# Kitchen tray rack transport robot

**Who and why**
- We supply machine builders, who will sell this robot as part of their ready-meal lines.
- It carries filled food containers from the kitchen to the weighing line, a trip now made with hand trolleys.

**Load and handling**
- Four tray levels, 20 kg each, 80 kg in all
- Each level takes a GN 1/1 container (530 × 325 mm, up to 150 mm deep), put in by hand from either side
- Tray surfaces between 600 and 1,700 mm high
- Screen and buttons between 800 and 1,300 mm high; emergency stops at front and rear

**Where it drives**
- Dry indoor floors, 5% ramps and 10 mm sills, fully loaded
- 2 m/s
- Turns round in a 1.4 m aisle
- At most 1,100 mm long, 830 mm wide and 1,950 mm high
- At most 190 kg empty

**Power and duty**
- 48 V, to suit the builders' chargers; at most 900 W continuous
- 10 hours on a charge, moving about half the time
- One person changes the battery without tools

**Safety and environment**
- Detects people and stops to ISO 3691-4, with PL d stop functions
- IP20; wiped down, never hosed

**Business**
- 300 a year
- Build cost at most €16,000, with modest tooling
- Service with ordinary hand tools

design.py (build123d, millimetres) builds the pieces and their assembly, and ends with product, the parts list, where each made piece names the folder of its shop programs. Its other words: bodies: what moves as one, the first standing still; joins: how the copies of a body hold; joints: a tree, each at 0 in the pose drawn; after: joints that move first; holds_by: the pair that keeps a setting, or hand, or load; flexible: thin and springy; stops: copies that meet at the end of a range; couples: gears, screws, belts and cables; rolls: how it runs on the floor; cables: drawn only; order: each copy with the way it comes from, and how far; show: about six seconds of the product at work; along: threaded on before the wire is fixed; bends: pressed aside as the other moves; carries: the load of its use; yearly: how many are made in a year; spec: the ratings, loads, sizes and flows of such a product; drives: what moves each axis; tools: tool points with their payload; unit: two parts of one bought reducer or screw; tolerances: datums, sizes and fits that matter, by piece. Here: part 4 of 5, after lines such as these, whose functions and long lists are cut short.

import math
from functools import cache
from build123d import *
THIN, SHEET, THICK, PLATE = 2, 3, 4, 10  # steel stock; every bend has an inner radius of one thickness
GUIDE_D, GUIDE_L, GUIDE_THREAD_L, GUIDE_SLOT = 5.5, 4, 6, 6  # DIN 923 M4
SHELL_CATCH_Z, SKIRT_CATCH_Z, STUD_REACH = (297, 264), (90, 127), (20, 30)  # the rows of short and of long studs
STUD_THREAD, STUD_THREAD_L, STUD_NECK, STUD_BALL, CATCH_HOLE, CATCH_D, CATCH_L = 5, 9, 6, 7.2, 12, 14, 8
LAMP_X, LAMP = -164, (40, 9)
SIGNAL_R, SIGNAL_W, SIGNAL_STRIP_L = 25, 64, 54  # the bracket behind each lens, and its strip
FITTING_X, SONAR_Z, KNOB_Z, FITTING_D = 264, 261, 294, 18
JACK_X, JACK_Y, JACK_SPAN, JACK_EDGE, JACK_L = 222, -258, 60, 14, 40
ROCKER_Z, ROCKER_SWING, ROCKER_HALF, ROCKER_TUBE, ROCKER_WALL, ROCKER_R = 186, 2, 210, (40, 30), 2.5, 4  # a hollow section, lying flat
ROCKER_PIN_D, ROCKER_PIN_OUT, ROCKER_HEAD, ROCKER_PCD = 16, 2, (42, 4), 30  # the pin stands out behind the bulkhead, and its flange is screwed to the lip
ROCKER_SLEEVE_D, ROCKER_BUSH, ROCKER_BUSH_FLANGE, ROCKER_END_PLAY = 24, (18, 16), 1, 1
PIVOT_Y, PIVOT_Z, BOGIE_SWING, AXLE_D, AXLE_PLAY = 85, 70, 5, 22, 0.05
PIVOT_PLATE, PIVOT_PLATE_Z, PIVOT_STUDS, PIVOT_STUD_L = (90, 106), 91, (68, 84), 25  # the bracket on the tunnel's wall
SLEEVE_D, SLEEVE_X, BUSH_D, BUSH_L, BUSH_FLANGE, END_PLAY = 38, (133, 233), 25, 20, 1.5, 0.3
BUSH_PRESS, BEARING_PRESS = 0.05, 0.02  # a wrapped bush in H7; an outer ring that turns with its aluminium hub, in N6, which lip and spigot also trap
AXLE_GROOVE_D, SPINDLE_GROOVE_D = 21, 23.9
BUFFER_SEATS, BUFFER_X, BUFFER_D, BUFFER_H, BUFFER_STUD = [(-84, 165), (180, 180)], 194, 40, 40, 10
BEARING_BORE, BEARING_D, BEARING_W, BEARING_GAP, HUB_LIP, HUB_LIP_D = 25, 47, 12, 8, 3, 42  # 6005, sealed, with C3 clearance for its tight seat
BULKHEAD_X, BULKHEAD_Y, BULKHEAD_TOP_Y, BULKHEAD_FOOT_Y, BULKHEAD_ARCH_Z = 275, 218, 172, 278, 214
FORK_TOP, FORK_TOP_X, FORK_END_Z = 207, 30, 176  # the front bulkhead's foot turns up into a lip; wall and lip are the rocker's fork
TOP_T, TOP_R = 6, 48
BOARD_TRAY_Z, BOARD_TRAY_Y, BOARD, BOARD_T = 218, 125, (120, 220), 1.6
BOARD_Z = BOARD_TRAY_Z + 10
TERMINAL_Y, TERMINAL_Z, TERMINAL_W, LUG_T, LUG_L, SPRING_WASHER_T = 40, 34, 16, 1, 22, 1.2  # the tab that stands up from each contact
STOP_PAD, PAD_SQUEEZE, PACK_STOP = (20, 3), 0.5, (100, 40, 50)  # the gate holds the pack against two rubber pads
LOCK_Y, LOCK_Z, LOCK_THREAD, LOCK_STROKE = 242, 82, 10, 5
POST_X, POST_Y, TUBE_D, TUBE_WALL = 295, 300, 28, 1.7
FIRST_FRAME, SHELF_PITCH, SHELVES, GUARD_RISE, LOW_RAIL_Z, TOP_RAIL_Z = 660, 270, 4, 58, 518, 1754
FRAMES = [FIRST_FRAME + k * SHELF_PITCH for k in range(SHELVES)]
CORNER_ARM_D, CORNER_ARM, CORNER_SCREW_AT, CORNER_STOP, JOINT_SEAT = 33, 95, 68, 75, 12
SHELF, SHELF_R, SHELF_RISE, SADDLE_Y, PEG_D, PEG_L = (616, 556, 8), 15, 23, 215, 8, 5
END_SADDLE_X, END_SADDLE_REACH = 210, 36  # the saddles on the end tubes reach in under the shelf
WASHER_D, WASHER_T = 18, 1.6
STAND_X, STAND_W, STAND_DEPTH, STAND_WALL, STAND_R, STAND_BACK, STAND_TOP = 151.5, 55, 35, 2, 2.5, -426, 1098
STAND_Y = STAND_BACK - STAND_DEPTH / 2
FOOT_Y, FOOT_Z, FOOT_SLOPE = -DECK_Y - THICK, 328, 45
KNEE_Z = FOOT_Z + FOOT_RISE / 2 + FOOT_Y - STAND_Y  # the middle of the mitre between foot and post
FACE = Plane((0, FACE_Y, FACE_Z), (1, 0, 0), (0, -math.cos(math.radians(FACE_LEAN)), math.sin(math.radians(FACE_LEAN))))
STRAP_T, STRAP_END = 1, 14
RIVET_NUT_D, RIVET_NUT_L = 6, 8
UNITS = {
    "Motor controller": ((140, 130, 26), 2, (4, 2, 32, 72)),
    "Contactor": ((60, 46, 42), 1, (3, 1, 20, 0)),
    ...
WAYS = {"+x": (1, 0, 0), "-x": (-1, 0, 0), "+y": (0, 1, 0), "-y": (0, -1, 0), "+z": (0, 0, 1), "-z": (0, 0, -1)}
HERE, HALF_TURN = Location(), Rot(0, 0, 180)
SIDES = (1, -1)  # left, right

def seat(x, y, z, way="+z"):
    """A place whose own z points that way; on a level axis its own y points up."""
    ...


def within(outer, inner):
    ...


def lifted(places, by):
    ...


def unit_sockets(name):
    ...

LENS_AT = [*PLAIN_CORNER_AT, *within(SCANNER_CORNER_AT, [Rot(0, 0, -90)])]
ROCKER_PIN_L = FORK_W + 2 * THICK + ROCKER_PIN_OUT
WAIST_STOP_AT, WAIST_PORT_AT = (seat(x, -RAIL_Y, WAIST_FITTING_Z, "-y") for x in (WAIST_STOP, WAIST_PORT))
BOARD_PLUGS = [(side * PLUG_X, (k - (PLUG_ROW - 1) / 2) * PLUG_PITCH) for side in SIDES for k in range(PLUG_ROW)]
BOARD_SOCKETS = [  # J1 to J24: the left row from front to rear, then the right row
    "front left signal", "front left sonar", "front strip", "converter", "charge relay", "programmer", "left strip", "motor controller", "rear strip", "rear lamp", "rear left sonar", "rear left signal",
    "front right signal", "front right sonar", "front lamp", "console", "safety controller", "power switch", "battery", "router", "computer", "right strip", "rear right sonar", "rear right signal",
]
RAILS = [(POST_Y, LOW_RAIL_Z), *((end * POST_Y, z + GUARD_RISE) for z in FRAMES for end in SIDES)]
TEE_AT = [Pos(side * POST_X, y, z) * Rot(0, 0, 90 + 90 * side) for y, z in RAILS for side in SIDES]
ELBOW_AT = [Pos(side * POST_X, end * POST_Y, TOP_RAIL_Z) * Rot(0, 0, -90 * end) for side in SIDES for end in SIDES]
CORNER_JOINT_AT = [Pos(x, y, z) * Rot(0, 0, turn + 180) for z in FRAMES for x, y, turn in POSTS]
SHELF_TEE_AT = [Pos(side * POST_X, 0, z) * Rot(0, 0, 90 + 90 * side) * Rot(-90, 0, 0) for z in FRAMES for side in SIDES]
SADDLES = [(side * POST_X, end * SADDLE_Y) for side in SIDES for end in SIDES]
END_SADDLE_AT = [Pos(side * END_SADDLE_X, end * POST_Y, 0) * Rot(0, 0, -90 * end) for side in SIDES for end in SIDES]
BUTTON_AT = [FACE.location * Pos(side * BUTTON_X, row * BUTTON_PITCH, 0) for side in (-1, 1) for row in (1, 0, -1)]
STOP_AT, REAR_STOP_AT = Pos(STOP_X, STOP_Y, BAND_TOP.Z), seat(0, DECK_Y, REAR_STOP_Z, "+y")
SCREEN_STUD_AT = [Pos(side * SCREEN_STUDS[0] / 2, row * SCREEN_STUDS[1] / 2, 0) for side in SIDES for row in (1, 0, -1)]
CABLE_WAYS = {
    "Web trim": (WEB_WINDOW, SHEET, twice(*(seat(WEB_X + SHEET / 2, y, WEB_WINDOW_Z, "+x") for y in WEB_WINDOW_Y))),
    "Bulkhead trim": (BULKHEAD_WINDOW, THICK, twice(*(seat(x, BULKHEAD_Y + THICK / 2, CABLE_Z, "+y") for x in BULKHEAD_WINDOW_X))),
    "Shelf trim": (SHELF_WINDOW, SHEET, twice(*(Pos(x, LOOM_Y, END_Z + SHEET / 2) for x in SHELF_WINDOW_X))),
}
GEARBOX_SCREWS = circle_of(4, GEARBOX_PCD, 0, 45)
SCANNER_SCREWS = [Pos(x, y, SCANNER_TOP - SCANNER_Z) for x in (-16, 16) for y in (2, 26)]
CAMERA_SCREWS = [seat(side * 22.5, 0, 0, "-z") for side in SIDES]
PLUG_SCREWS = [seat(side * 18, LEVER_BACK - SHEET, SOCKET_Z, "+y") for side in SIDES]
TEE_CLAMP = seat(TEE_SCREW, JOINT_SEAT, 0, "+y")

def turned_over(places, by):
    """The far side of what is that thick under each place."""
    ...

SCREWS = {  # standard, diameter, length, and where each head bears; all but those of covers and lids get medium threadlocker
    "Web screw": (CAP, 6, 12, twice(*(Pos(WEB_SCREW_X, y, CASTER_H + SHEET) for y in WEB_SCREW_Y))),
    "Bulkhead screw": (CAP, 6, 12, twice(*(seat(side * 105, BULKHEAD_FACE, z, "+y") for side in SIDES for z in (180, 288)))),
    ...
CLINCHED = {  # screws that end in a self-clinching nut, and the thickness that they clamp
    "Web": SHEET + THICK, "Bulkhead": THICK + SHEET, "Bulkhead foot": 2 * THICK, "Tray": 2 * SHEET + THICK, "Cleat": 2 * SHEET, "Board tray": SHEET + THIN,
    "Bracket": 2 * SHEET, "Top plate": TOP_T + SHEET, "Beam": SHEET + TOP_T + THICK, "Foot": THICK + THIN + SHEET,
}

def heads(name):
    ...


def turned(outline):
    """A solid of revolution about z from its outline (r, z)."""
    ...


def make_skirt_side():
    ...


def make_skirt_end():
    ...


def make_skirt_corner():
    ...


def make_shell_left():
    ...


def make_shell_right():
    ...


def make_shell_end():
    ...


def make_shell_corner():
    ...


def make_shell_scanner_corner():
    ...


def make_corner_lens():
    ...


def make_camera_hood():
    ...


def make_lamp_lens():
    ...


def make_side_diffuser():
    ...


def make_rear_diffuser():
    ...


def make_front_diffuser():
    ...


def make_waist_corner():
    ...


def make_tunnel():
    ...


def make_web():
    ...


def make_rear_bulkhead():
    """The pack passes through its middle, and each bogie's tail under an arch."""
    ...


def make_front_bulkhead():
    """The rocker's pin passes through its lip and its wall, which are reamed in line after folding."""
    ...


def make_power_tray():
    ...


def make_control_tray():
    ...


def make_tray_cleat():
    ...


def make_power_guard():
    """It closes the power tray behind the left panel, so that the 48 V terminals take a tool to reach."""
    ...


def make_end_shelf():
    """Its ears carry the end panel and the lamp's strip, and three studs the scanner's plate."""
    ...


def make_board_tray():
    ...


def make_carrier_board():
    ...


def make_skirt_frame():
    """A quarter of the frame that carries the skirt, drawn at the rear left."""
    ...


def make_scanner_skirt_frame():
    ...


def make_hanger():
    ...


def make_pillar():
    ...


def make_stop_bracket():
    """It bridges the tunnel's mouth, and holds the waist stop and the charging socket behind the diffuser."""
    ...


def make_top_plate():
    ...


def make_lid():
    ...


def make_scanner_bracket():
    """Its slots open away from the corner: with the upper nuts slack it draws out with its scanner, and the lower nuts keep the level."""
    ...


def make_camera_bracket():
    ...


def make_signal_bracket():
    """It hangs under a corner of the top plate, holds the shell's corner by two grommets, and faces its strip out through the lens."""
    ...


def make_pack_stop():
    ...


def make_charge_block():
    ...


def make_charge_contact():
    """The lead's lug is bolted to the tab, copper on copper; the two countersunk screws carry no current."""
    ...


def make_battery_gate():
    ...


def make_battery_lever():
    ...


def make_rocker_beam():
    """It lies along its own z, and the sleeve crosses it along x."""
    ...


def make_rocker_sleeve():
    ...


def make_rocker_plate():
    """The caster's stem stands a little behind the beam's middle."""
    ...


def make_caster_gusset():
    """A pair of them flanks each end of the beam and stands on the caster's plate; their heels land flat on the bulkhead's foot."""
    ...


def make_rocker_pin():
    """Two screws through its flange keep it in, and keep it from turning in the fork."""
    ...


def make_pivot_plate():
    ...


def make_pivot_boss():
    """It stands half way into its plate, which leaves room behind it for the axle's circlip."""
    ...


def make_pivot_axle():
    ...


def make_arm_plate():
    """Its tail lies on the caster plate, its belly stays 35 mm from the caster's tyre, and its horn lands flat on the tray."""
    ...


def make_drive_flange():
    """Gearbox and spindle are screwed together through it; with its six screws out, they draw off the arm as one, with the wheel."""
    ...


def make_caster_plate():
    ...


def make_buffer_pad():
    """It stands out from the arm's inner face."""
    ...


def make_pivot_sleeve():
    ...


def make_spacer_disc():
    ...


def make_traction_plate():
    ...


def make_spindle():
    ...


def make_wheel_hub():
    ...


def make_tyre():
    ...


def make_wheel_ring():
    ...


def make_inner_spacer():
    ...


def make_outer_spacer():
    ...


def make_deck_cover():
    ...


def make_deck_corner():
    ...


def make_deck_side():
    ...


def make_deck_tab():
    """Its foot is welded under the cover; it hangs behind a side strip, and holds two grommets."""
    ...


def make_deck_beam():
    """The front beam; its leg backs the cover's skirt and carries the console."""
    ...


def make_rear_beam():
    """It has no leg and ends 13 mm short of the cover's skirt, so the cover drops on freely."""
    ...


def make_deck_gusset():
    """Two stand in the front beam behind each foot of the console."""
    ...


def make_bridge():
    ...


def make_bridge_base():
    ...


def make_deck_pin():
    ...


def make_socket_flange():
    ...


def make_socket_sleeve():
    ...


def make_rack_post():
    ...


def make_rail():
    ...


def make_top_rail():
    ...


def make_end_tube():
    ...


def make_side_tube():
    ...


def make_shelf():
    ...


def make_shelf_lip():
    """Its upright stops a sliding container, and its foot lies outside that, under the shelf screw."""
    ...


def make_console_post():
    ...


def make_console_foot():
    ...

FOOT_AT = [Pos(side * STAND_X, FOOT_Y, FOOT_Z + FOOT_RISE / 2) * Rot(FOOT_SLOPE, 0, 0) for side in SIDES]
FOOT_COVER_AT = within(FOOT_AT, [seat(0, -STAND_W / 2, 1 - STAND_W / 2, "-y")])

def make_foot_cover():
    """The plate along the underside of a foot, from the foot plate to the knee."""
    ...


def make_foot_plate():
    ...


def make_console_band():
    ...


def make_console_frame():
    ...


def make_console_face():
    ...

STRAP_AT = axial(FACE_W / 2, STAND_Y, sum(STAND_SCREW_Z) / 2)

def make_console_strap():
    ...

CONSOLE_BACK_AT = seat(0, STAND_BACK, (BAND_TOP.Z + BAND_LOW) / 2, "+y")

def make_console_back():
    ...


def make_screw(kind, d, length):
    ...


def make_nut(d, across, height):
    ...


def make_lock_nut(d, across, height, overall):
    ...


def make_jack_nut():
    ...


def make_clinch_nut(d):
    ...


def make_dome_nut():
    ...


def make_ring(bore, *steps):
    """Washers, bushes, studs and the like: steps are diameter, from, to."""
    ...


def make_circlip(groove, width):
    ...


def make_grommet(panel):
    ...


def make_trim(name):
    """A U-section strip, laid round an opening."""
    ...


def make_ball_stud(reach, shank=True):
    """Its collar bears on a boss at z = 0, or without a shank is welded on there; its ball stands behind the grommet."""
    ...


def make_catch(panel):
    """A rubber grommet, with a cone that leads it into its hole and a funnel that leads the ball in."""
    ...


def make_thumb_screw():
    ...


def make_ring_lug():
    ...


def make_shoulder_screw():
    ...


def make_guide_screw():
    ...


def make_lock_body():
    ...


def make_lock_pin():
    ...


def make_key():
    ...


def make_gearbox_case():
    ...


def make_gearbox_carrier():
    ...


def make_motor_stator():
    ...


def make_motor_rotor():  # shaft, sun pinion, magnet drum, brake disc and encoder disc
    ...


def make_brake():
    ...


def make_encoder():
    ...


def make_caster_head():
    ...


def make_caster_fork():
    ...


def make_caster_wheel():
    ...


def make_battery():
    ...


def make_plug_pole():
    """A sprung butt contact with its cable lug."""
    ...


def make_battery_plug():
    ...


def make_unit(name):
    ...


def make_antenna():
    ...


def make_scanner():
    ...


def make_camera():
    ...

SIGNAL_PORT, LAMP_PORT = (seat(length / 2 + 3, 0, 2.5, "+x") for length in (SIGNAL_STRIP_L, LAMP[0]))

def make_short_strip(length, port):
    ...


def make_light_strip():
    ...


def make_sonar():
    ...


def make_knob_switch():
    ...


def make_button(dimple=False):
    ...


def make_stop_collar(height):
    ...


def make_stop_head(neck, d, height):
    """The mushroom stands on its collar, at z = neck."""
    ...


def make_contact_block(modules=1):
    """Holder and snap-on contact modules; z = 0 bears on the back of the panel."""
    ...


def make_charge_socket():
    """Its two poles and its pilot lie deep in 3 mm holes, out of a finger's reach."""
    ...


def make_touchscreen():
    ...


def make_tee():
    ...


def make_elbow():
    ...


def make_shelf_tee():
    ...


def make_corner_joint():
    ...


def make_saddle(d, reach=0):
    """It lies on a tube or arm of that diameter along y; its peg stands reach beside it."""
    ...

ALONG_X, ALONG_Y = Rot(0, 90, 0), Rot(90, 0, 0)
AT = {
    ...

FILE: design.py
    "Cross tube": [Pos(0, 0, z) * ALONG_X for z in FRAMES],
    "Tee": TEE_AT,
    "Tee nut": within(TEE_AT, [TEE_CLAMP * Pos(0, 0, -2 * JOINT_SEAT) * Rot(180, 0, 0)]),
    "Elbow": ELBOW_AT,
    "Corner joint": CORNER_JOINT_AT,
    "Shelf tee": SHELF_TEE_AT,
    "Shelf": [Pos(0, 0, z + SHELF_RISE) for z in FRAMES],
    "Shelf lip": [Pos(side * POST_X, 0, z + SHELF_RISE + SHELF[2]) * Rot(0, 0, 90 - 90 * side) for z in FRAMES for side in SIDES],
    "Shelf washer": lifted(heads("Shelf screw"), -WASHER_T),
    "Corner saddle": [Pos(x, y, z) for z in FRAMES for x, y in SADDLES],
    "End saddle": within([Pos(0, 0, z) for z in FRAMES], END_SADDLE_AT),
    "Middle saddle": [Pos(0, 0, z) * Rot(0, 0, 90) for z in FRAMES],
    "Foot plate": [seat(STAND_X, FOOT_Y + THICK, 0, "-y"), seat(-STAND_X, FOOT_Y, 0, "+y")],
    "Console foot": FOOT_AT,
    "Foot cover": FOOT_COVER_AT,
    "Console post": [Pos(side * STAND_X, STAND_Y, KNEE_Z) for side in SIDES],
    "Post nut": [*lifted(heads("Console screw"), -STRAP_T - THIN), *lifted(heads("Back screw"), -THIN)],
    "Console strap": STRAP_AT,
    "Console frame": lifted([FACE.location], -2 * SHEET),
    "Console back": [CONSOLE_BACK_AT],
    "Screen stud": within([FACE.location], turned_over(SCREEN_STUD_AT, 0)),
    "Screen nut": within([FACE.location], turned_over(SCREEN_STUD_AT, SHEET + THIN)),
    "Amber button": BUTTON_AT[:1],
    "White button": BUTTON_AT[1:2],
    "Green button": BUTTON_AT[2:3],
    "Black button": BUTTON_AT[3:],
    "Contact block": lifted(BUTTON_AT, -SHEET),
    "Stop block": [STOP_AT * Pos(0, 0, -THIN) * Rot(0, 0, 90), REAR_STOP_AT * Pos(0, 0, -THIN), WAIST_STOP_AT * Pos(0, 0, -SHEET)],
}


def copies(name, shape=None):
    return [place * (shape or make_screw(*SCREWS[name][:3])) for place in AT[name]]


if __name__ == "__main__":
    assembly = Compound(children=[
        *copies("Tunnel", make_tunnel()),  # Tunnel
        *copies("Web", make_web()),  # Web
        *copies("Rear bulkhead", make_rear_bulkhead()),  # Rear bulkhead
        *copies("Caster gusset", make_caster_gusset()),  # Caster gusset
        *copies("Front bulkhead", make_front_bulkhead()),  # Front bulkhead
        *copies("Power tray", make_power_tray()),  # Power tray
        *copies("Control tray", make_control_tray()),  # Control tray
        *copies("Tray cleat", make_tray_cleat()),  # Tray cleat
        *copies("Power guard", make_power_guard()),  # Power guard
        *copies("End shelf", make_end_shelf()),  # End shelf
        *copies("Board tray", make_board_tray()),  # Board tray
        *copies("Skirt frame", make_skirt_frame()),  # Skirt frame
        *copies("Scanner skirt frame", make_scanner_skirt_frame()),  # Scanner skirt frame
        *copies("Scanner bracket", make_scanner_bracket()),  # Scanner bracket
        *copies("Camera bracket", make_camera_bracket()),  # Camera bracket
        *copies("Signal bracket", make_signal_bracket()),  # Signal bracket
        *copies("Pack stop", make_pack_stop()),  # Pack stop
        *copies("Battery gate", make_battery_gate()),  # Battery gate
        *copies("Battery lever", make_battery_lever()),  # Battery lever
        *copies("Stop bracket", make_stop_bracket()),  # Stop bracket
        *copies("Deck beam", make_deck_beam()),  # Deck beam
        *copies("Rear beam", make_rear_beam()),  # Rear beam
        *copies("Deck gusset", make_deck_gusset()),  # Deck gusset
        *copies("Spacer disc", make_spacer_disc()),  # Spacer disc
        *copies("Traction plate", make_traction_plate()),  # Traction plate
        *copies("Hanger", make_hanger()),  # Hanger
        *copies("Pillar", make_pillar()),  # Pillar
        *copies("Top plate", make_top_plate()),  # Top plate
        *copies("Lid", make_lid()),  # Lid
        *copies("Carrier board", make_carrier_board()),  # Carrier board
        *copies("Charge block", make_charge_block()),  # Charge block
        *copies("Charge contact", make_charge_contact()),  # Charge contact
        *copies("Pivot plate", make_pivot_plate()),  # Pivot plate
        *copies("Pivot boss", make_pivot_boss()),  # Pivot boss
        *copies("Pivot axle", make_pivot_axle()),  # Pivot axle
        *copies("Arm plate", make_arm_plate()),  # Arm plate
        *copies("Caster plate", make_caster_plate()),  # Caster plate
        *copies("Buffer pad", make_buffer_pad()),  # Buffer pad
        *copies("Pivot sleeve", make_pivot_sleeve()),  # Pivot sleeve
        *copies("Drive flange", make_drive_flange()),  # Drive flange
        *copies("Spindle", make_spindle()),  # Spindle
        *copies("Wheel ring", make_wheel_ring()),  # Wheel ring
        *copies("Inner spacer", make_inner_spacer()),  # Inner spacer
        *copies("Outer spacer", make_outer_spacer()),  # Outer spacer
        *copies("Wheel hub", make_wheel_hub()),  # Wheel hub
        *copies("Tyre", make_tyre()),  # Tyre
        *copies("Skirt side", make_skirt_side()),  # Skirt side
        *copies("Skirt end", make_skirt_end()),  # Skirt end
        *copies("Skirt corner", make_skirt_corner()),  # Skirt corner
        *copies("Shell left", make_shell_left()),  # Shell left
        *copies("Shell right", make_shell_right()),  # Shell right
        *copies("Shell end", make_shell_end()),  # Shell end
        *copies("Shell corner", make_shell_corner()),  # Shell corner
        *copies("Shell scanner corner", make_shell_scanner_corner()),  # Shell scanner corner
        *copies("Corner lens", make_corner_lens()),  # Corner lens
        *copies("Camera hood", make_camera_hood()),  # Camera hood
        *copies("Lamp lens", make_lamp_lens()),  # Lamp lens
        *copies("Side diffuser", make_side_diffuser()),  # Side diffuser
        *copies("Front diffuser", make_front_diffuser()),  # Front diffuser
        *copies("Rear diffuser", make_rear_diffuser()),  # Rear diffuser
        *copies("Waist corner", make_waist_corner()),  # Waist corner
        *copies("Deck cover", make_deck_cover()),  # Deck cover
        *copies("Deck corner", make_deck_corner()),  # Deck corner
        *copies("Deck side", make_deck_side()),  # Deck side
        *copies("Deck tab", make_deck_tab()),  # Deck tab
        *copies("Socket flange", make_socket_flange()),  # Socket flange
        *copies("Socket sleeve", make_socket_sleeve()),  # Socket sleeve
        *copies("Foot plate", make_foot_plate()),  # Foot plate
        *copies("Console foot", make_console_foot()),  # Console foot
        *copies("Foot cover", make_foot_cover()),  # Foot cover
        *copies("Console post", make_console_post()),  # Console post
        *copies("Console band", make_console_band()),  # Console band
        *copies("Console frame", make_console_frame()),  # Console frame
        *copies("Console back", make_console_back()),  # Console back
        *copies("Console face", make_console_face()),  # Console face
        *copies("Console strap", make_console_strap()),  # Console strap
        *copies("Bridge", make_bridge()),  # Bridge
        *copies("Bridge base", make_bridge_base()),  # Bridge base
        *copies("Deck pin", make_deck_pin()),  # Deck pin
        *copies("Rack post", make_rack_post()),  # Rack post
        *copies("Rail", make_rail()),  # Rail
        *copies("Top rail", make_top_rail()),  # Top rail
        *copies("End tube", make_end_tube()),  # End tube
        *copies("Side tube", make_side_tube()),  # Side tube
        *copies("Cross tube", make_rail()),  # Cross tube
        *copies("Shelf", make_shelf()),  # Shelf
        *copies("Shelf lip", make_shelf_lip()),  # Shelf lip
        *copies("Rocker beam", make_rocker_beam()),  # Rocker beam
        *copies("Rocker sleeve", make_rocker_sleeve()),  # Rocker sleeve
        *copies("Rocker plate", make_rocker_plate()),  # Rocker plate
        *copies("Rocker pin", make_rocker_pin()),  # Rocker pin
        *copies("Gearbox case", make_gearbox_case()),  # Gearbox case
        *copies("Gearbox carrier", make_gearbox_carrier()),  # Gearbox carrier
        *copies("Motor stator", make_motor_stator()),  # Motor stator
        *copies("Motor rotor", make_motor_rotor()),  # Motor rotor
        *copies("Brake", make_brake()),  # Brake
        *copies("Encoder", make_encoder()),  # Encoder
        *copies("Bearing inner ring", make_ring(BEARING_BORE, (32, 0, BEARING_W))),  # Bearing inner ring
        *copies("Bearing outer ring", make_ring(32.6, (BEARING_D, 0, BEARING_W))),  # Bearing outer ring
        *copies("Key", make_key()),  # Key
        *copies("Spindle circlip", make_circlip(SPINDLE_GROOVE_D, 3)),  # Spindle circlip
        *copies("Axle circlip", make_circlip(AXLE_GROOVE_D, 2.8)),  # Axle circlip
        *copies("Pivot stud", make_ring(0, (6, 0, PIVOT_STUD_L))),  # Pivot stud
        *copies("Pivot nut", make_lock_nut(6, 10, 5.2, 7)),  # Pivot nut
        *copies("Pivot bush", make_ring(AXLE_D, (BUSH_D + BUSH_PRESS, -BUSH_L, 0), (32, 0, BUSH_FLANGE))),  # Pivot bush
        *copies("Rocker bush", make_ring(ROCKER_PIN_D, (ROCKER_BUSH[0] + BUSH_PRESS, -ROCKER_BUSH[1], 0), (ROCKER_SLEEVE_D, 0, ROCKER_BUSH_FLANGE))),  # Rocker bush
        *copies("Buffer", make_ring(0, (8, -BUFFER_STUD, 0), (BUFFER_D, 0, BUFFER_H))),  # Buffer
        *copies("Caster head", make_caster_head()),  # Caster head
        *copies("Caster fork", make_caster_fork()),  # Caster fork
        *copies("Caster wheel", make_caster_wheel()),  # Caster wheel
        *copies("Caster nut", make_lock_nut(12, 18, 10.8, 14.4)),  # Caster nut
        *copies("Short stud", make_ball_stud(STUD_REACH[0])),  # Short stud
        *copies("Long stud", make_ball_stud(STUD_REACH[1])),  # Long stud
        *copies("Shell catch", make_catch(SHEET)),  # Shell catch
        *copies("Skirt catch", make_catch(THICK)),  # Skirt catch
        *copies("Corner stud", make_ball_stud(STUD_REACH[0])),  # Corner stud
        *copies("Corner catch", make_catch(SHEET)),  # Corner catch
        *copies("Corner guide", make_guide_screw()),  # Corner guide
        *copies("Deck stud", make_ball_stud(STUD_REACH[0], shank=False)),  # Deck stud
        *copies("Deck catch", make_catch(SHEET)),  # Deck catch
        *copies("Jack stud", make_ring(0, (5, 0, JACK_L))),  # Jack stud
        *copies("Lower jack nut", make_jack_nut()),  # Lower jack nut
        *copies("Upper jack nut", make_jack_nut()),  # Upper jack nut
        *copies("Lever nut", make_lock_nut(5, 8, 4.7, 6.2)),  # Lever nut
        *copies("Post nut", make_ring(4, (RIVET_NUT_D, -RIVET_NUT_L, 0))),  # Post nut
        *copies("Foot grommet", make_grommet(THICK)),  # Foot grommet
        *copies("Web trim", make_trim("Web trim")),  # Web trim
        *copies("Bulkhead trim", make_trim("Bulkhead trim")),  # Bulkhead trim
        *copies("Shelf trim", make_trim("Shelf trim")),  # Shelf trim
        *copies("Web nut", make_clinch_nut(6)),  # Web nut
        *copies("Bulkhead nut", make_clinch_nut(6)),  # Bulkhead nut

        *copies("Bulkhead foot nut", make_clinch_nut(6)),  # Bulkhead foot nut
        *copies("Tray nut", make_clinch_nut(5)),  # Tray nut
        *copies("Cleat nut", make_clinch_nut(5)),  # Cleat nut
        *copies("Board tray nut", make_clinch_nut(4)),  # Board tray nut
        *copies("Bracket nut", make_clinch_nut(5)),  # Bracket nut
        *copies("Top plate nut", make_clinch_nut(6)),  # Top plate nut
        *copies("Beam nut", make_clinch_nut(6)),  # Beam nut
        *copies("Foot nut", make_clinch_nut(6)),  # Foot nut
        *copies("Board standoff", make_ring(3, (4.2, 0, BOARD_Z - BOARD_TRAY_Z))),  # Board standoff
        *copies("Battery", make_battery()),  # Battery
        *copies("Pack pad", turned([(0, 0), (STOP_PAD[0] / 2, 0), (STOP_PAD[0] / 2 - 1.6, -STOP_PAD[1]), (0, -STOP_PAD[1])])),  # Pack pad
        *copies("Battery plug", make_battery_plug()),  # Battery plug
        *copies("Plug pole", make_plug_pole()),  # Plug pole
        *copies("Plate grommet", make_grommet(TOP_T)),  # Plate grommet
        *copies("Post grommet", make_grommet(STAND_WALL)),  # Post grommet
        *copies("Lever pivot", make_shoulder_screw()),  # Lever pivot
        *copies("Lock body", make_lock_body()),  # Lock body
        *copies("Lock pin", make_lock_pin()),  # Lock pin
        *copies("Contact nut", make_lock_nut(4, 7, 3.2, 5)),  # Contact nut
        *copies("Ring lug", make_ring_lug()),  # Ring lug
        *copies("Terminal washer", make_ring(5.3, (11, 0, SPRING_WASHER_T))),  # Terminal washer
        *copies("Terminal nut", make_nut(5, 8, 4.7)),  # Terminal nut
        *copies("Motor controller", make_unit("Motor controller")),  # Motor controller
        *copies("Contactor", make_unit("Contactor")),  # Contactor
        *copies("Fuse block", make_unit("Fuse block")),  # Fuse block
        *copies("Charge relay", make_unit("Charge relay")),  # Charge relay
        *copies("Converter", make_unit("Converter")),  # Converter
        *copies("Computer", make_unit("Computer")),  # Computer
        *copies("Safety controller", make_unit("Safety controller")),  # Safety controller
        *copies("Router", make_unit("Router")),  # Router
        *copies("Speaker", make_unit("Speaker")),  # Speaker
        *copies("Deck coupler", make_unit("Deck coupler")),  # Deck coupler
        *copies("Antenna", make_antenna()),  # Antenna
        *copies("Scanner", make_scanner()),  # Scanner
        *copies("Camera", make_camera()),  # Camera
        *copies("Status lamp", make_short_strip(LAMP[0], LAMP_PORT)),  # Status lamp
        *copies("Signal strip", make_short_strip(SIGNAL_STRIP_L, SIGNAL_PORT)),  # Signal strip
        *copies("Light strip", make_light_strip()),  # Light strip
        *copies("Sonar", make_sonar()),  # Sonar
        *copies("Knob switch", make_knob_switch()),  # Knob switch
        *copies("Fitting nut", make_nut(FITTING_D, 23, 4)),  # Fitting nut
        *copies("Charge socket", make_charge_socket()),  # Charge socket
        *copies("Socket nut", make_nut(22, 27, 4)),  # Socket nut
        *copies("Stop collar", make_stop_collar(9)),  # Stop collar
        *copies("Stop head", make_stop_head(9, 30, 28)),  # Stop head
        *copies("Waist stop collar", make_stop_collar(7)),  # Waist stop collar
        *copies("Waist stop head", make_stop_head(7, 24, 19)),  # Waist stop head
        *copies("Amber button", make_button()),  # Amber button
        *copies("White button", make_button(dimple=True)),  # White button
        *copies("Green button", make_button(dimple=True)),  # Green button
        *copies("Black button", make_button()),  # Black button
        *copies("Contact block", make_contact_block()),  # Contact block
        *copies("Stop block", make_contact_block(2)),  # Stop block
        *copies("Touchscreen", make_touchscreen()),  # Touchscreen
        *copies("Screen stud", make_ring(0, (3, 0, 10))),  # Screen stud
        *copies("Screen nut", make_nut(3, 5.5, 2.4)),  # Screen nut
        *copies("Socket stud", make_ring(0, (6, 0, 16))),  # Socket stud
        *copies("Socket washer", make_ring(6.4, (WASHER_D, 0, WASHER_T))),  # Socket washer
        *copies("Shelf washer", make_ring(6.4, (WASHER_D, 0, WASHER_T))),  # Shelf washer
        *copies("Dome nut", make_dome_nut()),  # Dome nut
        *copies("Tee", make_tee()),  # Tee
        *copies("Tee nut", make_nut(5, 8, 4.7)),  # Tee nut
        *copies("Elbow", make_elbow()),  # Elbow
        *copies("Shelf tee", make_shelf_tee()),  # Shelf tee
        *copies("Corner joint", make_corner_joint()),  # Corner joint
        *copies("Corner saddle", make_saddle(CORNER_ARM_D)),  # Corner saddle
        *copies("End saddle", make_saddle(CORNER_ARM_D, END_SADDLE_REACH)),  # End saddle
        *copies("Middle saddle", make_saddle(TUBE_D)),  # Middle saddle
        *copies("Web screw"),  # Web screw
        *copies("Bulkhead screw"),  # Bulkhead screw
        *copies("Bulkhead foot screw"),  # Bulkhead foot screw
        *copies("Skirt frame screw"),  # Skirt frame screw
        *copies("Stop bracket screw"),  # Stop bracket screw
        *copies("Tray screw"),  # Tray screw
        *copies("Cleat screw"),  # Cleat screw
        *copies("Guard screw"),  # Guard screw
        *copies("Hanger screw"),  # Hanger screw
        *copies("Hanger foot screw"),  # Hanger foot screw
        *copies("Board tray screw"),  # Board tray screw
        *copies("Board screw"),  # Board screw
        *copies("Unit screw"),  # Unit screw
        *copies("Bracket screw"),  # Bracket screw
        *copies("Scanner screw"),  # Scanner screw
        *copies("Camera screw"),  # Camera screw
        *copies("Charge block screw"),  # Charge block screw
        *copies("Contact screw"),  # Contact screw
        *copies("Terminal screw"),  # Terminal screw
        *copies("Pack stop screw"),  # Pack stop screw
        *copies("Signal screw"),  # Signal screw
        *copies("Axle screw"),  # Axle screw
        *copies("Rocker screw"),  # Rocker screw
        *copies("Drive screw"),  # Drive screw
        *copies("Gearbox screw"),  # Gearbox screw
        *copies("Wheel screw"),  # Wheel screw
        *copies("Weight screw"),  # Weight screw
        *copies("Gate screw", make_thumb_screw()),  # Gate screw
        *copies("Plug screw"),  # Plug screw
        *copies("Skirt screw"),  # Skirt screw
        *copies("Diffuser screw"),  # Diffuser screw
        *copies("Top plate screw"),  # Top plate screw
        *copies("Lid screw"),  # Lid screw
        *copies("Beam screw"),  # Beam screw
        *copies("Pillar screw"),  # Pillar screw
        *copies("Pillar foot screw"),  # Pillar foot screw
        *copies("Bridge screw"),  # Bridge screw
        *copies("Pin screw"),  # Pin screw
        *copies("Socket screw"),  # Socket screw
        *copies("Tee screw"),  # Tee screw
        *copies("Elbow screw"),  # Elbow screw
        *copies("Frame screw"),  # Frame screw
        *copies("Shelf screw"),  # Shelf screw
        *copies("Foot screw"),  # Foot screw
        *copies("Console screw"),  # Console screw
        *copies("Back screw"),  # Back screw
        *copies("Face screw"),  # Face screw
    ])


STEEL, ALUMINIUM, TUBE = "mild steel S235", "aluminium 5052-H32", "aluminium 6063-T6"
ZINC, BLACK, COVER, PAINT, JOINT = "zinc steel", "black plastic", "#d5d8db plastic", "#d2d6da paint", "#686b6f paint"
GEARMOTOR = "brushless motor 48 V 400 W with planetary gearbox 15:1, long 16 mm shaft, spring-applied brake 24 V 1 N m, and PL d safety encoder with a second output"
CASTER = "swivel castor 125x32 with M12 stem and sealed bearings, 150 kg"
PLUG = "keyed battery plug, 2 sprung poles with 3 mm of travel, 80 A, and 5 signal pins that make last and break first"
TRIM = "U-section edge trim for sheet of 3 to 4 mm, cut to length"
PLUNGER = "spring-loaded index plunger M10x1 for thin walls, with 5 mm pin"
SHORT_STUD = "ball stud 7.2, 20 mm reach, with thread-forming shank 5x9 for plastics"
CATCH = "snap grommet for a 7.2 ball stud and a 3 mm panel, 10 N in and 15 N out"
JACK_NUT = "flange lock nut DIN 6926 M5"
STOP, SMALL_STOP = (f"emergency stop button 22 mm, {d} mm mushroom" for d in (30, 24))
PITCH = {3: 0.5, 4: 0.7, 5: 0.8, 6: 1, 8: 1.25, 12: 1.75}


def made(folder, material, finish):
    return {"folder": folder, "material": material, "finish": finish}


def bought(name, finish, grams, *threads):
    return {"bought": name, "finish": finish, "grams": grams, **({"threads": list(threads)} if threads else {})}


def point(place):
    return [round(v, 3) for v in place.position]


def way_of(place):
    return [round(v, 5) for v in Plane(place).z_dir]


def tapped(place, d, length, pitch=None):
    return {"male": False, "d": d, "pitch": pitch or PITCH[d], "from": point(place), "to": point(place * Pos(0, 0, -length))}


def threaded(place, d, length, pitch=None):
    return {**tapped(place, d, length, pitch), "male": True}


def named(name, k=0, of=1):
    """The copies of a piece, or the k-th of so many equal shares of them."""
    count = len(AT[name]) // of
    return [f"{name}-{k * count + n + 1}" for n in range(count)]


def place_of(copy):
    name, _, number = copy.rpartition("-")
    return AT[name][int(number) - 1]


def nearest(name, to):
    """The copy of a piece that stands nearest to another copy."""
    return min(named(name), key=lambda copy: (place_of(copy).position - place_of(to).position).length)


def pairs(name, other, how):
    return [[copy, nearest(other, copy), how] for copy in named(name)]


def put(what, way=None, travel=0):
    """A step: what comes in from that way."""
    step = {"put": [what] if isinstance(what, str) else what}
    return {**step, "from": list(WAYS.get(way, way) if isinstance(way, str) else way), "travel": travel} if way else step


def fit(names, travel=None, sense=1):
    """Steps that bring each copy in along its own z; screws travel their length."""
    steps = {}
    for copy in named(names) if isinstance(names, str) else names:
        steps.setdefault(tuple(sense * v for v in way_of(place_of(copy))), []).append(copy)
    return [put(some, way, travel or SCREWS[some[0].rpartition("-")[0]][2] + 2) for way, some in steps.items()]


def group(name, steps, way, travel):
    return [{"group": name, "steps": steps}, put("@" + name, way, travel)]


def near(name, test):
    return [copy for copy in named(name) if test(place_of(copy).position)]


def host_of(copy):
    """The sheet that a self-clinching nut is pressed into, or that a trim or grommet lines."""
    p = place_of(copy).position
    tray, cleat = ("Power", "Control")[p.X < 0] + " tray-1", f"Tray cleat-{1 + (p.X < 0)}"
    web, bulkhead, shelf = f"Web-{1 + (p.X < 0)}", ("Front", "Rear")[p.Y > 0] + " bulkhead-1", f"End shelf-{1 + (p.Y > 0)}"
    return {
        **dict.fromkeys(("Web nut", "Bulkhead foot nut"), "Tunnel-1"),
        **dict.fromkeys(("Bulkhead nut", "Top plate nut", "Web trim"), web),
        **dict.fromkeys(("Beam nut", "Bulkhead trim"), bulkhead),
        **dict.fromkeys(("Bracket nut", "Shelf trim"), shelf),
        "Tray nut": cleat if p.Y < 0 else tray, "Cleat nut": tray, "Board tray nut": "Board tray-1", "Foot nut": "Deck beam-1",
        "Shell catch": tray if abs(p.Y) < BULKHEAD_Y else shelf, "Skirt catch": ("Scanner skirt frame", "Skirt frame")[p.X * p.Y > 0] + f"-{1 + (p.X < 0)}",
    }[copy.rpartition("-")[0]]


CLINCH_NUTS, TRIMS = [copy for use in CLINCHED for copy in named(f"{use} nut")], [copy for name in (*CABLE_WAYS, "Shell catch", "Skirt catch") for copy in named(name)]
PANELS = ["Shell left-1", "Shell right-1", *named("Shell end"), *named("Skirt side"), *named("Skirt end")]


def dressed(sheet):
    """Steps that lay a sheet on the bench and give it its nuts and trims."""
    return [put(sheet), *fit([copy for copy in (*CLINCH_NUTS, *TRIMS) if host_of(copy) == sheet], 8)]


def studs_of(panel):
    return [copy for name in ("Short stud", "Long stud") for copy in named(name, PANELS.index(panel), len(PANELS))]


def panel_steps(panel, *more):
    """A straight panel gets its studs, and is pushed into its grommets."""
    return group(panel.lower(), [put(panel), *fit(studs_of(panel), STUD_THREAD_L + 2), *more], outward(panel), 70)


def rocker_steps():
    """The rocker is welded, reamed and bushed on the bench. It comes in from the front, over the lip, and is lowered into the fork."""
    gussets = named("Caster gusset")
    welding = [put("Rocker beam-1"), put("Rocker sleeve-1", "-y", 55), put(gussets[::2], "+y", 10), put(gussets[1::2], "-y", 10), put(named("Rocker plate"), "-z", 10)]
    lift = FORK_TOP + 2 - ROCKER_Z + ROCKER_TUBE[1] / 2
    return [{"group": "rocker", "steps": [*welding, *fit("Rocker bush", 20)]}, {"put": ["@rocker"], "path": [[0, 0, lift], [0, -120, 0]]},
            *fit("Rocker pin", ROCKER_PIN_L + 2), *fit("Rocker screw")]


def bogie_steps(k, side):
    """The bracket with its stub axle goes on the tunnel's studs, and the bogie on the axle."""
    out, back = ("+x", "-x") if k == 0 else ("-x", "+x")
    own = lambda name: named(name, k, 2)
    axle = [put(own("Pivot axle")), put(f"Axle circlip-{k + 3}", back, 5)]
    bracket = [put(own("Pivot plate")), put(own("Pivot boss"), out, 10), *group(f"{side} axle", axle, back, 170), *fit(own("Axle screw"))]
    bogie = [put(own("Arm plate")), put(own("Pivot sleeve"), back, 20), put(own("Buffer pad"), back, 20), put(own("Caster plate"), "-z", 20), *fit(own("Pivot bush"), 25),
             *(put(plate, back, 15) for plate in own("Traction plate")), *fit(own("Weight screw")), *fit(own("Buffer"), 15), *caster_steps(k + 2)]
    return [*group(f"{side} bracket", bracket, out, 30), *fit(own("Pivot nut"), 15), *group(f"{side} bogie", bogie, out, 200), *fit(own("Spacer disc"), 10), put(f"Axle circlip-{k + 1}", out, 5)]


def drive_steps(k, side):
    """Gearmotor, flange, spindle and wheel are built on the bench, and go into the arm between the skirt's frames."""
    out, back = ("+x", "-x") if k == 0 else ("-x", "+x")
    own = lambda name: named(name, k, 2)
    first, second = zip(own("Bearing inner ring"), own("Bearing outer ring"))
    wheel = [put(own("Wheel hub")), {"put": own("Tyre"), "in_place": "poured"}, put(list(first), out, 45), put([*own("Inner spacer"), *own("Outer spacer")], out, 30), put(list(second), out, 25)]
    return [*group(f"{side} drive", [
        put(own("Drive flange")), put([copy for name in ("Gearbox case", "Gearbox carrier", "Motor stator", "Motor rotor", "Brake", "Encoder") for copy in own(name)], back, 135),
        put(own("Spindle"), out, 80), *fit(own("Gearbox screw")), *group(f"{side} wheel", wheel, out, 60), put(own("Spindle circlip"), out, 25),
        *fit(own("Key"), 10), put(own("Wheel ring"), out, 25), *fit(own("Wheel screw")),
    ], out, 290), *fit(own("Drive screw"))]


def caster_steps(k):
    return [put([f"{name}-{k + 1}" for name in ("Caster head", "Caster fork", "Caster wheel")], "-z", 30), put(f"Caster nut-{k + 1}", "+z", 25)]


def tray_steps(name, side, way):
    units = [copy for unit in UNITS for copy in near(unit, lambda p: p.X * side > 0 and abs(p.Y) < BULKHEAD_Y)]
    screws = near("Unit screw", lambda p: p.X * side > 0 and abs(p.Y) < BULKHEAD_Y)
    cleat = f"Tray cleat-{1 + (side < 0)}"
    return [*group(name.lower(), [*dressed(f"{name}-1"), put(units, "+z", 60), *fit(screws), put(f"Light strip-{2 - side}", "-z", 10)], way, 220), *group(cleat.lower(), dressed(cleat), "-z", 45)]


def end_steps(k, end):
    here, way = (lambda p: p.Y * (2 * k - 1) > BULKHEAD_Y), ("-y", "+y")[k]
    shelf = [*dressed(f"End shelf-{k + 1}"), *fit(named("Jack stud", k, 2), JACK_L + 2, -1), put(f"Light strip-{2 * k + 2}", "-z", 10), put(f"Status lamp-{k + 1}", way, 5)]
    return [
        *group(f"{end} shelf", shelf, way, 180), *fit(near("Tray screw", here)),
        put([*near("Speaker", here), f"Deck coupler-{k + 1}", f"Antenna-{k + 1}"], "+z", 100), *fit(near("Unit screw", here)),
        *group(f"{end} camera", [put(f"Camera bracket-{k + 1}"), put(f"Camera-{k + 1}", way, 20), *fit(named("Camera screw", k, 2))], "+z", 100), *fit(near("Bracket screw", here)),
        *fit(named("Lower jack nut", k, 2), 22, -1),
        *group(f"{end} scanner", [put(f"Scanner bracket-{k + 1}"), put(f"Scanner-{k + 1}", "-z", 20), *fit(named("Scanner screw", k, 2))], outward(f"Scanner-{k + 1}"), 160),
        *fit(named("Upper jack nut", k, 2), 12),
    ]


def outward(copy):
    p = place_of(copy).position
    return [math.copysign(1, v) if abs(v) > 1 else 0 for v in (p.X, p.Y)] + [0]


def frame_steps(frame, side, end):
    """A quarter of the skirt's frame gets its grommets and its hanger, and slides in from its side."""
    here = lambda p: p.X * side > 0 and p.Y * end > 0
    return group(frame.lower(), [*dressed(frame), *fit(near("Hanger", here), 10), *fit(near("Hanger foot screw", here))], [side, 0, 0], 240)


def shell_corner_steps(k, corner):
    inside, fittings = [-v for v in outward(corner)], [f"Sonar-{k + 1}", *named("Knob switch")[k:k + 1]]
    steps = [put(corner), put(f"Corner lens-{k + 1}", inside, 10), *fit(fittings, 30), *fit([nearest("Fitting nut", f) for f in fittings], 25, -1),
             *fit(named("Corner stud", k, len(LENS_AT)), STUD_THREAD_L + 2)]
    return group(f"shell corner {k + 1}", steps, outward(corner), 110)


def rail_steps(k):
    tees = named("Tee", k, len(RAILS))
    steps = [put(f"Rail-{k + 1}"), put(tees[0], "+x", 25), put(tees[1], "-x", 25), *fit(named("Tee nut", k, len(RAILS)), 8), *fit(named("Tee screw", k, len(RAILS)))]
    return group(f"rail {k + 1}", steps, "+z", TOP_RAIL_Z + 40 - RAILS[k][1])


def shelf_steps(k):
    level, rise = (lambda p: abs(p.Z - FRAMES[k]) < 40), TOP_RAIL_Z + 40 - FRAMES[k]
    sides = []
    for n, side in enumerate(SIDES):
        rear, front = (near("Corner joint", lambda p: level(p) and p.X * side > 0 and p.Y * end > 0) for end in SIDES)
        sides.append([put(f"Side tube-{2 * k + n + 1}"), put(f"Shelf tee-{2 * k + n + 1}", "+y", 255), put(rear, "+y", 25), put(front, "-y", 25)])
    frame = [*sides[0], put([*named("End tube", k, SHELVES), f"Cross tube-{k + 1}"], "-x", 25), *group(f"frame side {k + 1}", sides[1], "-x", 25), *fit(near("Frame screw", level))]
    board = [put(f"Shelf-{k + 1}"), put([*named("Corner saddle", k, SHELVES), *named("End saddle", k, SHELVES), f"Middle saddle-{k + 1}"], "-z", 10),
             put(named("Shelf lip", k, SHELVES), "+z", 10)]
    return [*group(f"frame {k + 1}", frame, "+z", rise), *group(f"shelf {k + 1}", board, "+z", rise), *fit(named("Shelf washer", k, SHELVES), 5), *fit(named("Shelf screw", k, SHELVES)),
            *rail_steps(2 * k + 1), *rail_steps(2 * k + 2)]


def lead(d, colour, start, corners, end):
    """A cable between two sockets, each a body and a place, by way of corners that it rounds at 3.5 diameters."""
    path = [start[1].position, *map(Vector, corners), end[1].position]
    ways = [(b - a).normalized() for a, b in zip(path, path[1:])]
    marks = [(path[0], ways[0])]
    for corner, before, after in zip(path[1:], ways, ways[1:]):
        reach = 3.5 * d * math.tan(math.radians(before.get_angle(after)) / 2)
        marks += [(corner - before * reach, before), (corner + after * reach, after)]
    marks.append((path[-1], ways[-1]))
    marks = [mark for k, mark in enumerate(marks) if k == 0 or (mark[0] - marks[k - 1][0]).length > 1]
    bodies = [start[0] if k < 3 else end[0] for k in range(len(marks))]  # the first bend rides with its plug, and the run after it takes up the swing
    return {"d": d, "finish": f"{colour} rubber", "through": [[body, [round(v, 2) for v in at], [round(v, 4) for v in way]] for body, (at, way) in zip(bodies, marks)]}


def on(copy, socket=HERE, body="chassis"):
    """A socket of a copy: its place in the piece, or its number on a unit."""
    return body, place_of(copy) * (unit_sockets(copy.rpartition("-")[0])[socket - 1] if isinstance(socket, int) else socket)


def jack(name):
    """A socket of the carrier board."""
    return on("Carrier board-1", Pos(*BOARD_PLUGS[BOARD_SOCKETS.index(name)], BOARD_T + 7))


def behind(depth, x=0, y=0):
    return seat(x, y, -depth, "-z")


HANDS, TRAYS = ("left", "right"), ("Power tray-1", "Control tray-1")
CASTERS = ("front left", "front right", "rear left", "rear right")
ON_BOGIE = ("Arm plate", "Caster plate", "Buffer pad", "Pivot sleeve", "Pivot bush", "Traction plate", "Weight screw", "Buffer", "Gearbox case", "Motor stator", "Brake", "Encoder",
            "Drive flange", "Drive screw", "Spindle", "Gearbox screw", "Bearing inner ring", "Inner spacer", "Spindle circlip")
ON_ROCKER = ("Rocker beam", "Rocker sleeve", "Rocker plate", "Caster gusset", "Rocker bush")
ON_WHEEL = ("Wheel hub", "Tyre", "Bearing outer ring", "Outer spacer", "Wheel ring", "Wheel screw", "Key", "Gearbox carrier")
BUTTONS = [copy for colour in ("Amber", "White", "Green", "Black") for copy in named(f"{colour} button")]
FACE_WAY = way_of(FACE.location)
SCREW_FINISH = {**dict.fromkeys(("Skirt screw", "Gearbox screw", "Drive screw", "Wheel screw"), "blackened steel"),
                **{f"{name} screw": "stainless steel" for name in ("Socket", "Tee", "Elbow", "Frame", "Shelf", "Foot", "Console", "Back", "Face")}}

product = {
    "name": "Tray rack transport robot",
    "yearly": 300,
    "pieces": {
        "Tunnel": made("tunnel", STEEL, ZINC),
        "Web": made("web", STEEL, ZINC),
        "Rear bulkhead": made("rear_bulkhead", STEEL, ZINC),
        "Caster gusset": made("caster_gusset", STEEL, "black paint"),
        "Front bulkhead": made("front_bulkhead", STEEL, ZINC),
        "Power tray": made("power_tray", STEEL, ZINC),
        "Control tray": made("control_tray", STEEL, ZINC),
        "Tray cleat": made("tray_cleat", STEEL, ZINC),
        "Power guard": made("power_guard", ALUMINIUM, "aluminium"),
        "End shelf": made("end_shelf", STEEL, ZINC),
        "Board tray": made("board_tray", STEEL, ZINC),
        "Skirt frame": made("skirt_frame", STEEL, ZINC),
        "Scanner skirt frame": made("scanner_skirt_frame", STEEL, ZINC),
        "Scanner bracket": made("scanner_bracket", STEEL, ZINC),
        "Camera bracket": made("camera_bracket", STEEL, ZINC),
        "Signal bracket": made("signal_bracket", STEEL, ZINC),
        "Pack stop": made("pack_stop", STEEL, ZINC),
        "Battery gate": made("battery_gate", STEEL, ZINC),
        "Battery lever": made("battery_lever", STEEL, ZINC),
        "Stop bracket": made("stop_bracket", STEEL, ZINC),
        "Deck beam": made("deck_beam", STEEL, ZINC),
        "Rear beam": made("rear_beam", STEEL, ZINC),
        "Deck gusset": made("deck_gusset", STEEL, ZINC),
        "Spacer disc": made("spacer_disc", STEEL, ZINC),
        "Traction plate": made("traction_plate", STEEL, ZINC),
        "Hanger": made("hanger", "free-cutting steel 11SMnPb30", ZINC),
        "Pillar": made("pillar", "free-cutting steel 11SMnPb30", ZINC),
        "Top plate": made("top_plate", ALUMINIUM, "aluminium"),
        "Lid": made("lid", ALUMINIUM, "aluminium"),
        "Carrier board": made("carrier_board", "FR4", "green plastic"),
        "Charge block": made("charge_block", "phenolic laminate", BLACK),
        "Charge contact": made("charge_contact", "copper", "nickel"),
        "Pivot plate": made("pivot_plate", STEEL, ZINC),
        "Pivot boss": made("pivot_boss", STEEL, ZINC),
        "Pivot axle": made("pivot_axle", "alloy steel 42CrMo4", "steel"),
        "Arm plate": made("arm_plate", STEEL, "black paint"),
        "Caster plate": made("caster_plate", STEEL, "black paint"),
        "Buffer pad": made("buffer_pad", STEEL, "black paint"),
        "Pivot sleeve": made("pivot_sleeve", STEEL, "black paint"),
        "Drive flange": made("drive_flange", "aluminium 6061-T6", "aluminium"),
        "Spindle": made("spindle", "steel C45", "blackened steel"),
        "Wheel ring": made("wheel_ring", "steel C45", "blackened steel"),
        "Inner spacer": made("inner_spacer", "free-cutting steel 11SMnPb30", "blackened steel"),
        "Outer spacer": made("outer_spacer", "free-cutting steel 11SMnPb30", "blackened steel"),
        "Wheel hub": made("wheel_hub", "aluminium 6061-T6", "#1c1c1e paint"),
        "Tyre": made("tyre", "TPU", "black rubber"),
        "Skirt side": made("skirt_side", "PC-ABS V0", COVER),
        "Skirt end": made("skirt_end", "PC-ABS V0", COVER),
        "Skirt corner": made("skirt_corner", "PC-ABS V0", COVER),
        "Shell left": made("shell_left", "PC-ABS V0", COVER),
        "Shell right": made("shell_right", "PC-ABS V0", COVER),
        "Shell end": made("shell_end", "PC-ABS V0", COVER),
        "Shell corner": made("shell_corner", "PC-ABS V0", COVER),
        "Shell scanner corner": made("shell_scanner_corner", "PC-ABS V0", COVER),
        "Corner lens": made("corner_lens", "PC", "#a4a7ac plastic"),
        "Camera hood": made("camera_hood", "ABS", BLACK),
        "Lamp lens": made("lamp_lens", "resin", "white plastic"),
        "Side diffuser": made("side_diffuser", "PC", "#2a8cff plastic"),
        "Front diffuser": made("front_diffuser", "PC", "#2a8cff plastic"),
        "Rear diffuser": made("rear_diffuser", "PC", "#2a8cff plastic"),
        "Waist corner": made("waist_corner", STEEL, "#54585e paint"),
        "Deck cover": made("deck_cover", STEEL, PAINT),
        "Deck corner": made("deck_corner", STEEL, PAINT),
        "Deck side": made("deck_side", STEEL, PAINT),
        "Deck tab": made("deck_tab", STEEL, PAINT),
        "Socket flange": made("socket_flange", STEEL, PAINT),
        "Socket sleeve": made("socket_sleeve", STEEL, PAINT),
        "Foot plate": made("foot_plate", STEEL, PAINT),
        "Console foot": made("console_foot", STEEL, PAINT),
        "Foot cover": made("foot_cover", STEEL, PAINT),
        "Console post": made("console_post", STEEL, PAINT),
        "Console band": made("console_band", STEEL, PAINT),
        "Console frame": made("console_frame", STEEL, PAINT),
        "Console back": made("console_back", STEEL, PAINT),
        "Console face": made("console_face", ALUMINIUM, PAINT),
        "Console strap": made("console_strap", STEEL, PAINT),
        "Bridge": made("bridge", STEEL, "#8d9094 paint"),
        "Bridge base": made("bridge_base", STEEL, "#8d9094 paint"),
        "Deck pin": made("deck_pin", "stainless steel 303", "stainless steel"),
        "Rack post": made("rack_post", TUBE, "aluminium"),
        "Rail": made("rail", TUBE, "aluminium"),
        "Top rail": made("top_rail", TUBE, "aluminium"),
        "End tube": made("end_tube", TUBE, "aluminium"),
        "Side tube": made("side_tube", TUBE, "aluminium"),
        "Cross tube": made("rail", TUBE, "aluminium"),
        "Shelf": made("shelf", "phenolic laminate", "#cfd2d4 plastic"),
        "Shelf lip": made("shelf_lip", ALUMINIUM, "aluminium"),
        "Rocker beam": made("rocker_beam", "steel S355", "black paint"),
        "Rocker sleeve": made("rocker_sleeve", STEEL, "black paint"),
        "Rocker plate": made("rocker_plate", STEEL, "black paint"),
        "Rocker pin": made("rocker_pin", "alloy steel 42CrMo4", "steel"),
        "Gearbox case": bought(GEARMOTOR, "steel", 1300, *(tapped(p, 6, 14) for p in GEARBOX_SCREWS)),
        "Gearbox carrier": bought(GEARMOTOR, "steel", 750),
        "Motor stator": bought(GEARMOTOR, "black paint", 1400),
        "Motor rotor": bought(GEARMOTOR, "steel", 650),
        "Brake": bought(GEARMOTOR, ZINC, 420),
        "Encoder": bought(GEARMOTOR, BLACK, 90),
        "Bearing inner ring": {"bought": "BEARING 6005"},
        "Bearing outer ring": {"bought": "BEARING 6005"},
        "Key": bought("parallel key DIN 6885 A 5x5x22", "steel", 4),
        "Spindle circlip": {**bought("circlip DIN 471 25x1.2", "blackened steel", 2), "flexible": True},
        "Axle circlip": {**bought("circlip DIN 471 22x1.2", "blackened steel", 2), "flexible": True},
        "Pivot stud": {"bought": f"STUD M6x{PIVOT_STUD_L}"},
        "Pivot nut": {"bought": "ISO7040 M6"},
        "Pivot bush": bought("flanged plain bush 22x25x20, PTFE-lined bronze", "bronze", 24),
        "Rocker bush": bought("flanged plain bush 16x18x17, PTFE-lined bronze", "bronze", 9),
        "Buffer": {**bought("rubber buffer 40x40 with M8x10 stud, 60 Shore A, 160 N/mm", "black rubber", 85, threaded(HERE, 8, BUFFER_STUD)), "material": "rubber"},
        "Caster head": bought(CASTER, ZINC, 220, threaded(Pos(0, 0, 26), 12, 26)),
        "Caster fork": bought(CASTER, "black paint", 480),
        "Caster wheel": bought(CASTER, "black rubber", 420),
        "Caster nut": {"bought": "ISO7040 M12"},
        "Short stud": bought(SHORT_STUD, ZINC, 12, threaded(HERE, STUD_THREAD, STUD_THREAD_L, -1.8)),
        "Long stud": bought("ball stud 7.2, 30 mm reach, with thread-forming shank 5x9 for plastics", ZINC, 16, threaded(HERE, STUD_THREAD, STUD_THREAD_L, -1.8)),
        "Shell catch": {**bought(CATCH, "black rubber", 1), "material": "rubber EPDM"},
        "Skirt catch": {**bought("snap grommet for a 7.2 ball stud and a 4 mm panel, 10 N in and 15 N out", "black rubber", 1), "material": "rubber EPDM"},
        "Corner stud": bought(SHORT_STUD, ZINC, 12, threaded(HERE, STUD_THREAD, STUD_THREAD_L, -1.8)),
        "Corner catch": {**bought(CATCH, "black rubber", 1), "material": "rubber EPDM"},
        "Corner guide": bought("shoulder screw DIN 923 M4x4", ZINC, 2, threaded(HERE, 4, GUIDE_THREAD_L)),
        "Deck stud": {**bought("weld-on ball stud 7.2, 20 mm reach", "steel", 11), "material": STEEL},
        "Deck catch": {**bought(CATCH, "black rubber", 1), "material": "rubber EPDM"},
        "Jack stud": {"bought": f"STUD M5x{JACK_L}"},
        "Lower jack nut": bought(JACK_NUT, ZINC, 2, tapped(Pos(0, 0, 4.4), 5, 4.4)),
        "Upper jack nut": bought(JACK_NUT, ZINC, 2, tapped(Pos(0, 0, 4.4), 5, 4.4)),
        "Lever nut": {"bought": "ISO7040 M5"},
        "Post nut": bought("blind rivet nut M4, flush", ZINC, 1, tapped(HERE, 4, RIVET_NUT_L)),
        "Foot grommet": {**bought("cable grommet 24x20 for 4 mm panel", "black rubber", 3), "material": "rubber EPDM"},
        "Web trim": {**bought(TRIM, "black rubber", 8), "material": "rubber EPDM"},
        "Bulkhead trim": {**bought(TRIM, "black rubber", 8), "material": "rubber EPDM"},
        "Shelf trim": {**bought(TRIM, "black rubber", 5), "material": "rubber EPDM"},
        "Web nut": {"bought": "CLINCH M6"},
        "Bulkhead nut": {"bought": "CLINCH M6"},
        "Bulkhead foot nut": {"bought": "CLINCH M6"},
        "Tray nut": {"bought": "CLINCH M5"},
        "Cleat nut": {"bought": "CLINCH M5"},
        "Board tray nut": {"bought": "CLINCH M4"},
        "Bracket nut": {"bought": "CLINCH M5"},
        "Top plate nut": {"bought": "CLINCH M6"},
        "Beam nut": {"bought": "CLINCH M6"},
        "Foot nut": {"bought": "CLINCH M6"},
        "Board standoff": {"bought": "STANDOFF M3x10"},
        "Battery": bought("lithium battery pack 48 V 34 Ah with protection, thermistor, CAN gauge, precharged main switch and socket", "#2b2d30 paint", 14000),
        "Pack pad": {"bought": "FOOT 20x3"},
        "Gate screw": bought("knurled thumb screw DIN 464 M5x8", ZINC, 15, threaded(HERE, 5, 8)),
        "Battery plug": bought(PLUG, "#4a4d52 plastic", 80, *(tapped(p, 4, 12) for p in PLUG_SCREWS)),
        "Plug pole": {**bought(PLUG, "copper", 15), "material": "copper"},
        "Plate grommet": {**bought("cable grommet 24x20 for 6 mm panel", "black rubber", 3), "material": "rubber EPDM"},
        "Post grommet": {**bought("cable grommet 24x20 for 2 mm panel", "black rubber", 2), "material": "rubber EPDM"},
        "Lever pivot": bought("shoulder screw 6x4 M5", "blackened steel", 5, threaded(Pos(0, 0, -4), 5, 9.5)),
        "Lock body": bought(PLUNGER, ZINC, 10, threaded(HERE, LOCK_THREAD, SHEET, 1)),
        "Lock pin": bought(PLUNGER, BLACK, 8),
        "Contact nut": {"bought": "ISO10511 M4"},
        "Ring lug": {**bought("crimp ring lug M5 for 4 mm2, tinned copper", "nickel", 2), "material": "copper"},
        "Terminal washer": bought("conical spring washer DIN 6796 M5", ZINC, 1),
        "Terminal nut": {"bought": "ISO4032 M5"},
        "Motor controller": bought("two-channel brushless motor controller 48 V, 2 x 25 A peak, with safe torque off", "aluminium", 650),
        "Contactor": bought("safe-stop contactor, 3 poles, 32 A, coil 24 V", "#8e9296 plastic", 320),
        "Fuse block": bought("fuse block 58 V: 40 A drive, 10 A converter", BLACK, 90),
        "Charge relay": bought("charge relay 60 V 40 A with 30 A fuse, blocking diode and dock voltage output, coil 24 V", BLACK, 160),
        "Converter": bought("DC converter 48 V to 24 V 240 W, limited to 10 A", "aluminium", 420),
        "Computer": bought("fanless robot computer 24 V 30 W with inertial sensor", "#3a3d42 paint", 1100),
        "Safety controller": bought("safety controller 24 V 5 W, PL d, with speed monitor and safe outputs of 2 A", "yellow plastic", 450),
        "Router": bought("dual-band router and switch 24 V 5 W", "#d9d9d9 plastic", 180),
        "Speaker": bought("USB speaker 5 V 3 W, firing downward", BLACK, 150),
        "Deck coupler": bought("plug-in terminal block, 4 ways with keyed connectors on both sides", "#8e9296 plastic", 60),
        "Antenna": bought("dual-band stub antenna", BLACK, 25),
        "Scanner": bought("safety laser scanner 24 V 4 W, 275 degrees, protective field to 4 m", "#0c0c0e plastic", 670, *(tapped(p, 5, 9) for p in SCANNER_SCREWS)),
        "Camera": bought("depth camera, USB 5 V 2 W", "#17181b plastic", 110, *(tapped(p, 4, 7) for p in CAMERA_SCREWS)),
        "Status lamp": bought("self-adhesive LED strip, white, 24 V 0.5 W", "white plastic", 3),
        "Signal strip": bought("self-adhesive LED strip, amber, 24 V 1 W", "white plastic", 4),
        "Light strip": bought("self-adhesive LED strip, blue, 24 V 3 W", "#2a8cff plastic", 12),
        "Sonar": bought("ultrasonic sensor M18, 24 V 0.5 W", "#141416 plastic", 22, threaded(HERE, FITTING_D, 20, 1)),
        "Knob switch": bought("selector switch M18 with knob, 24 V 1 A", BLACK, 28, threaded(HERE, FITTING_D, 26, 1)),
        "Fitting nut": bought("panel nut M18x1", BLACK, 2, tapped(Pos(0, 0, 4), FITTING_D, 4, 1)),
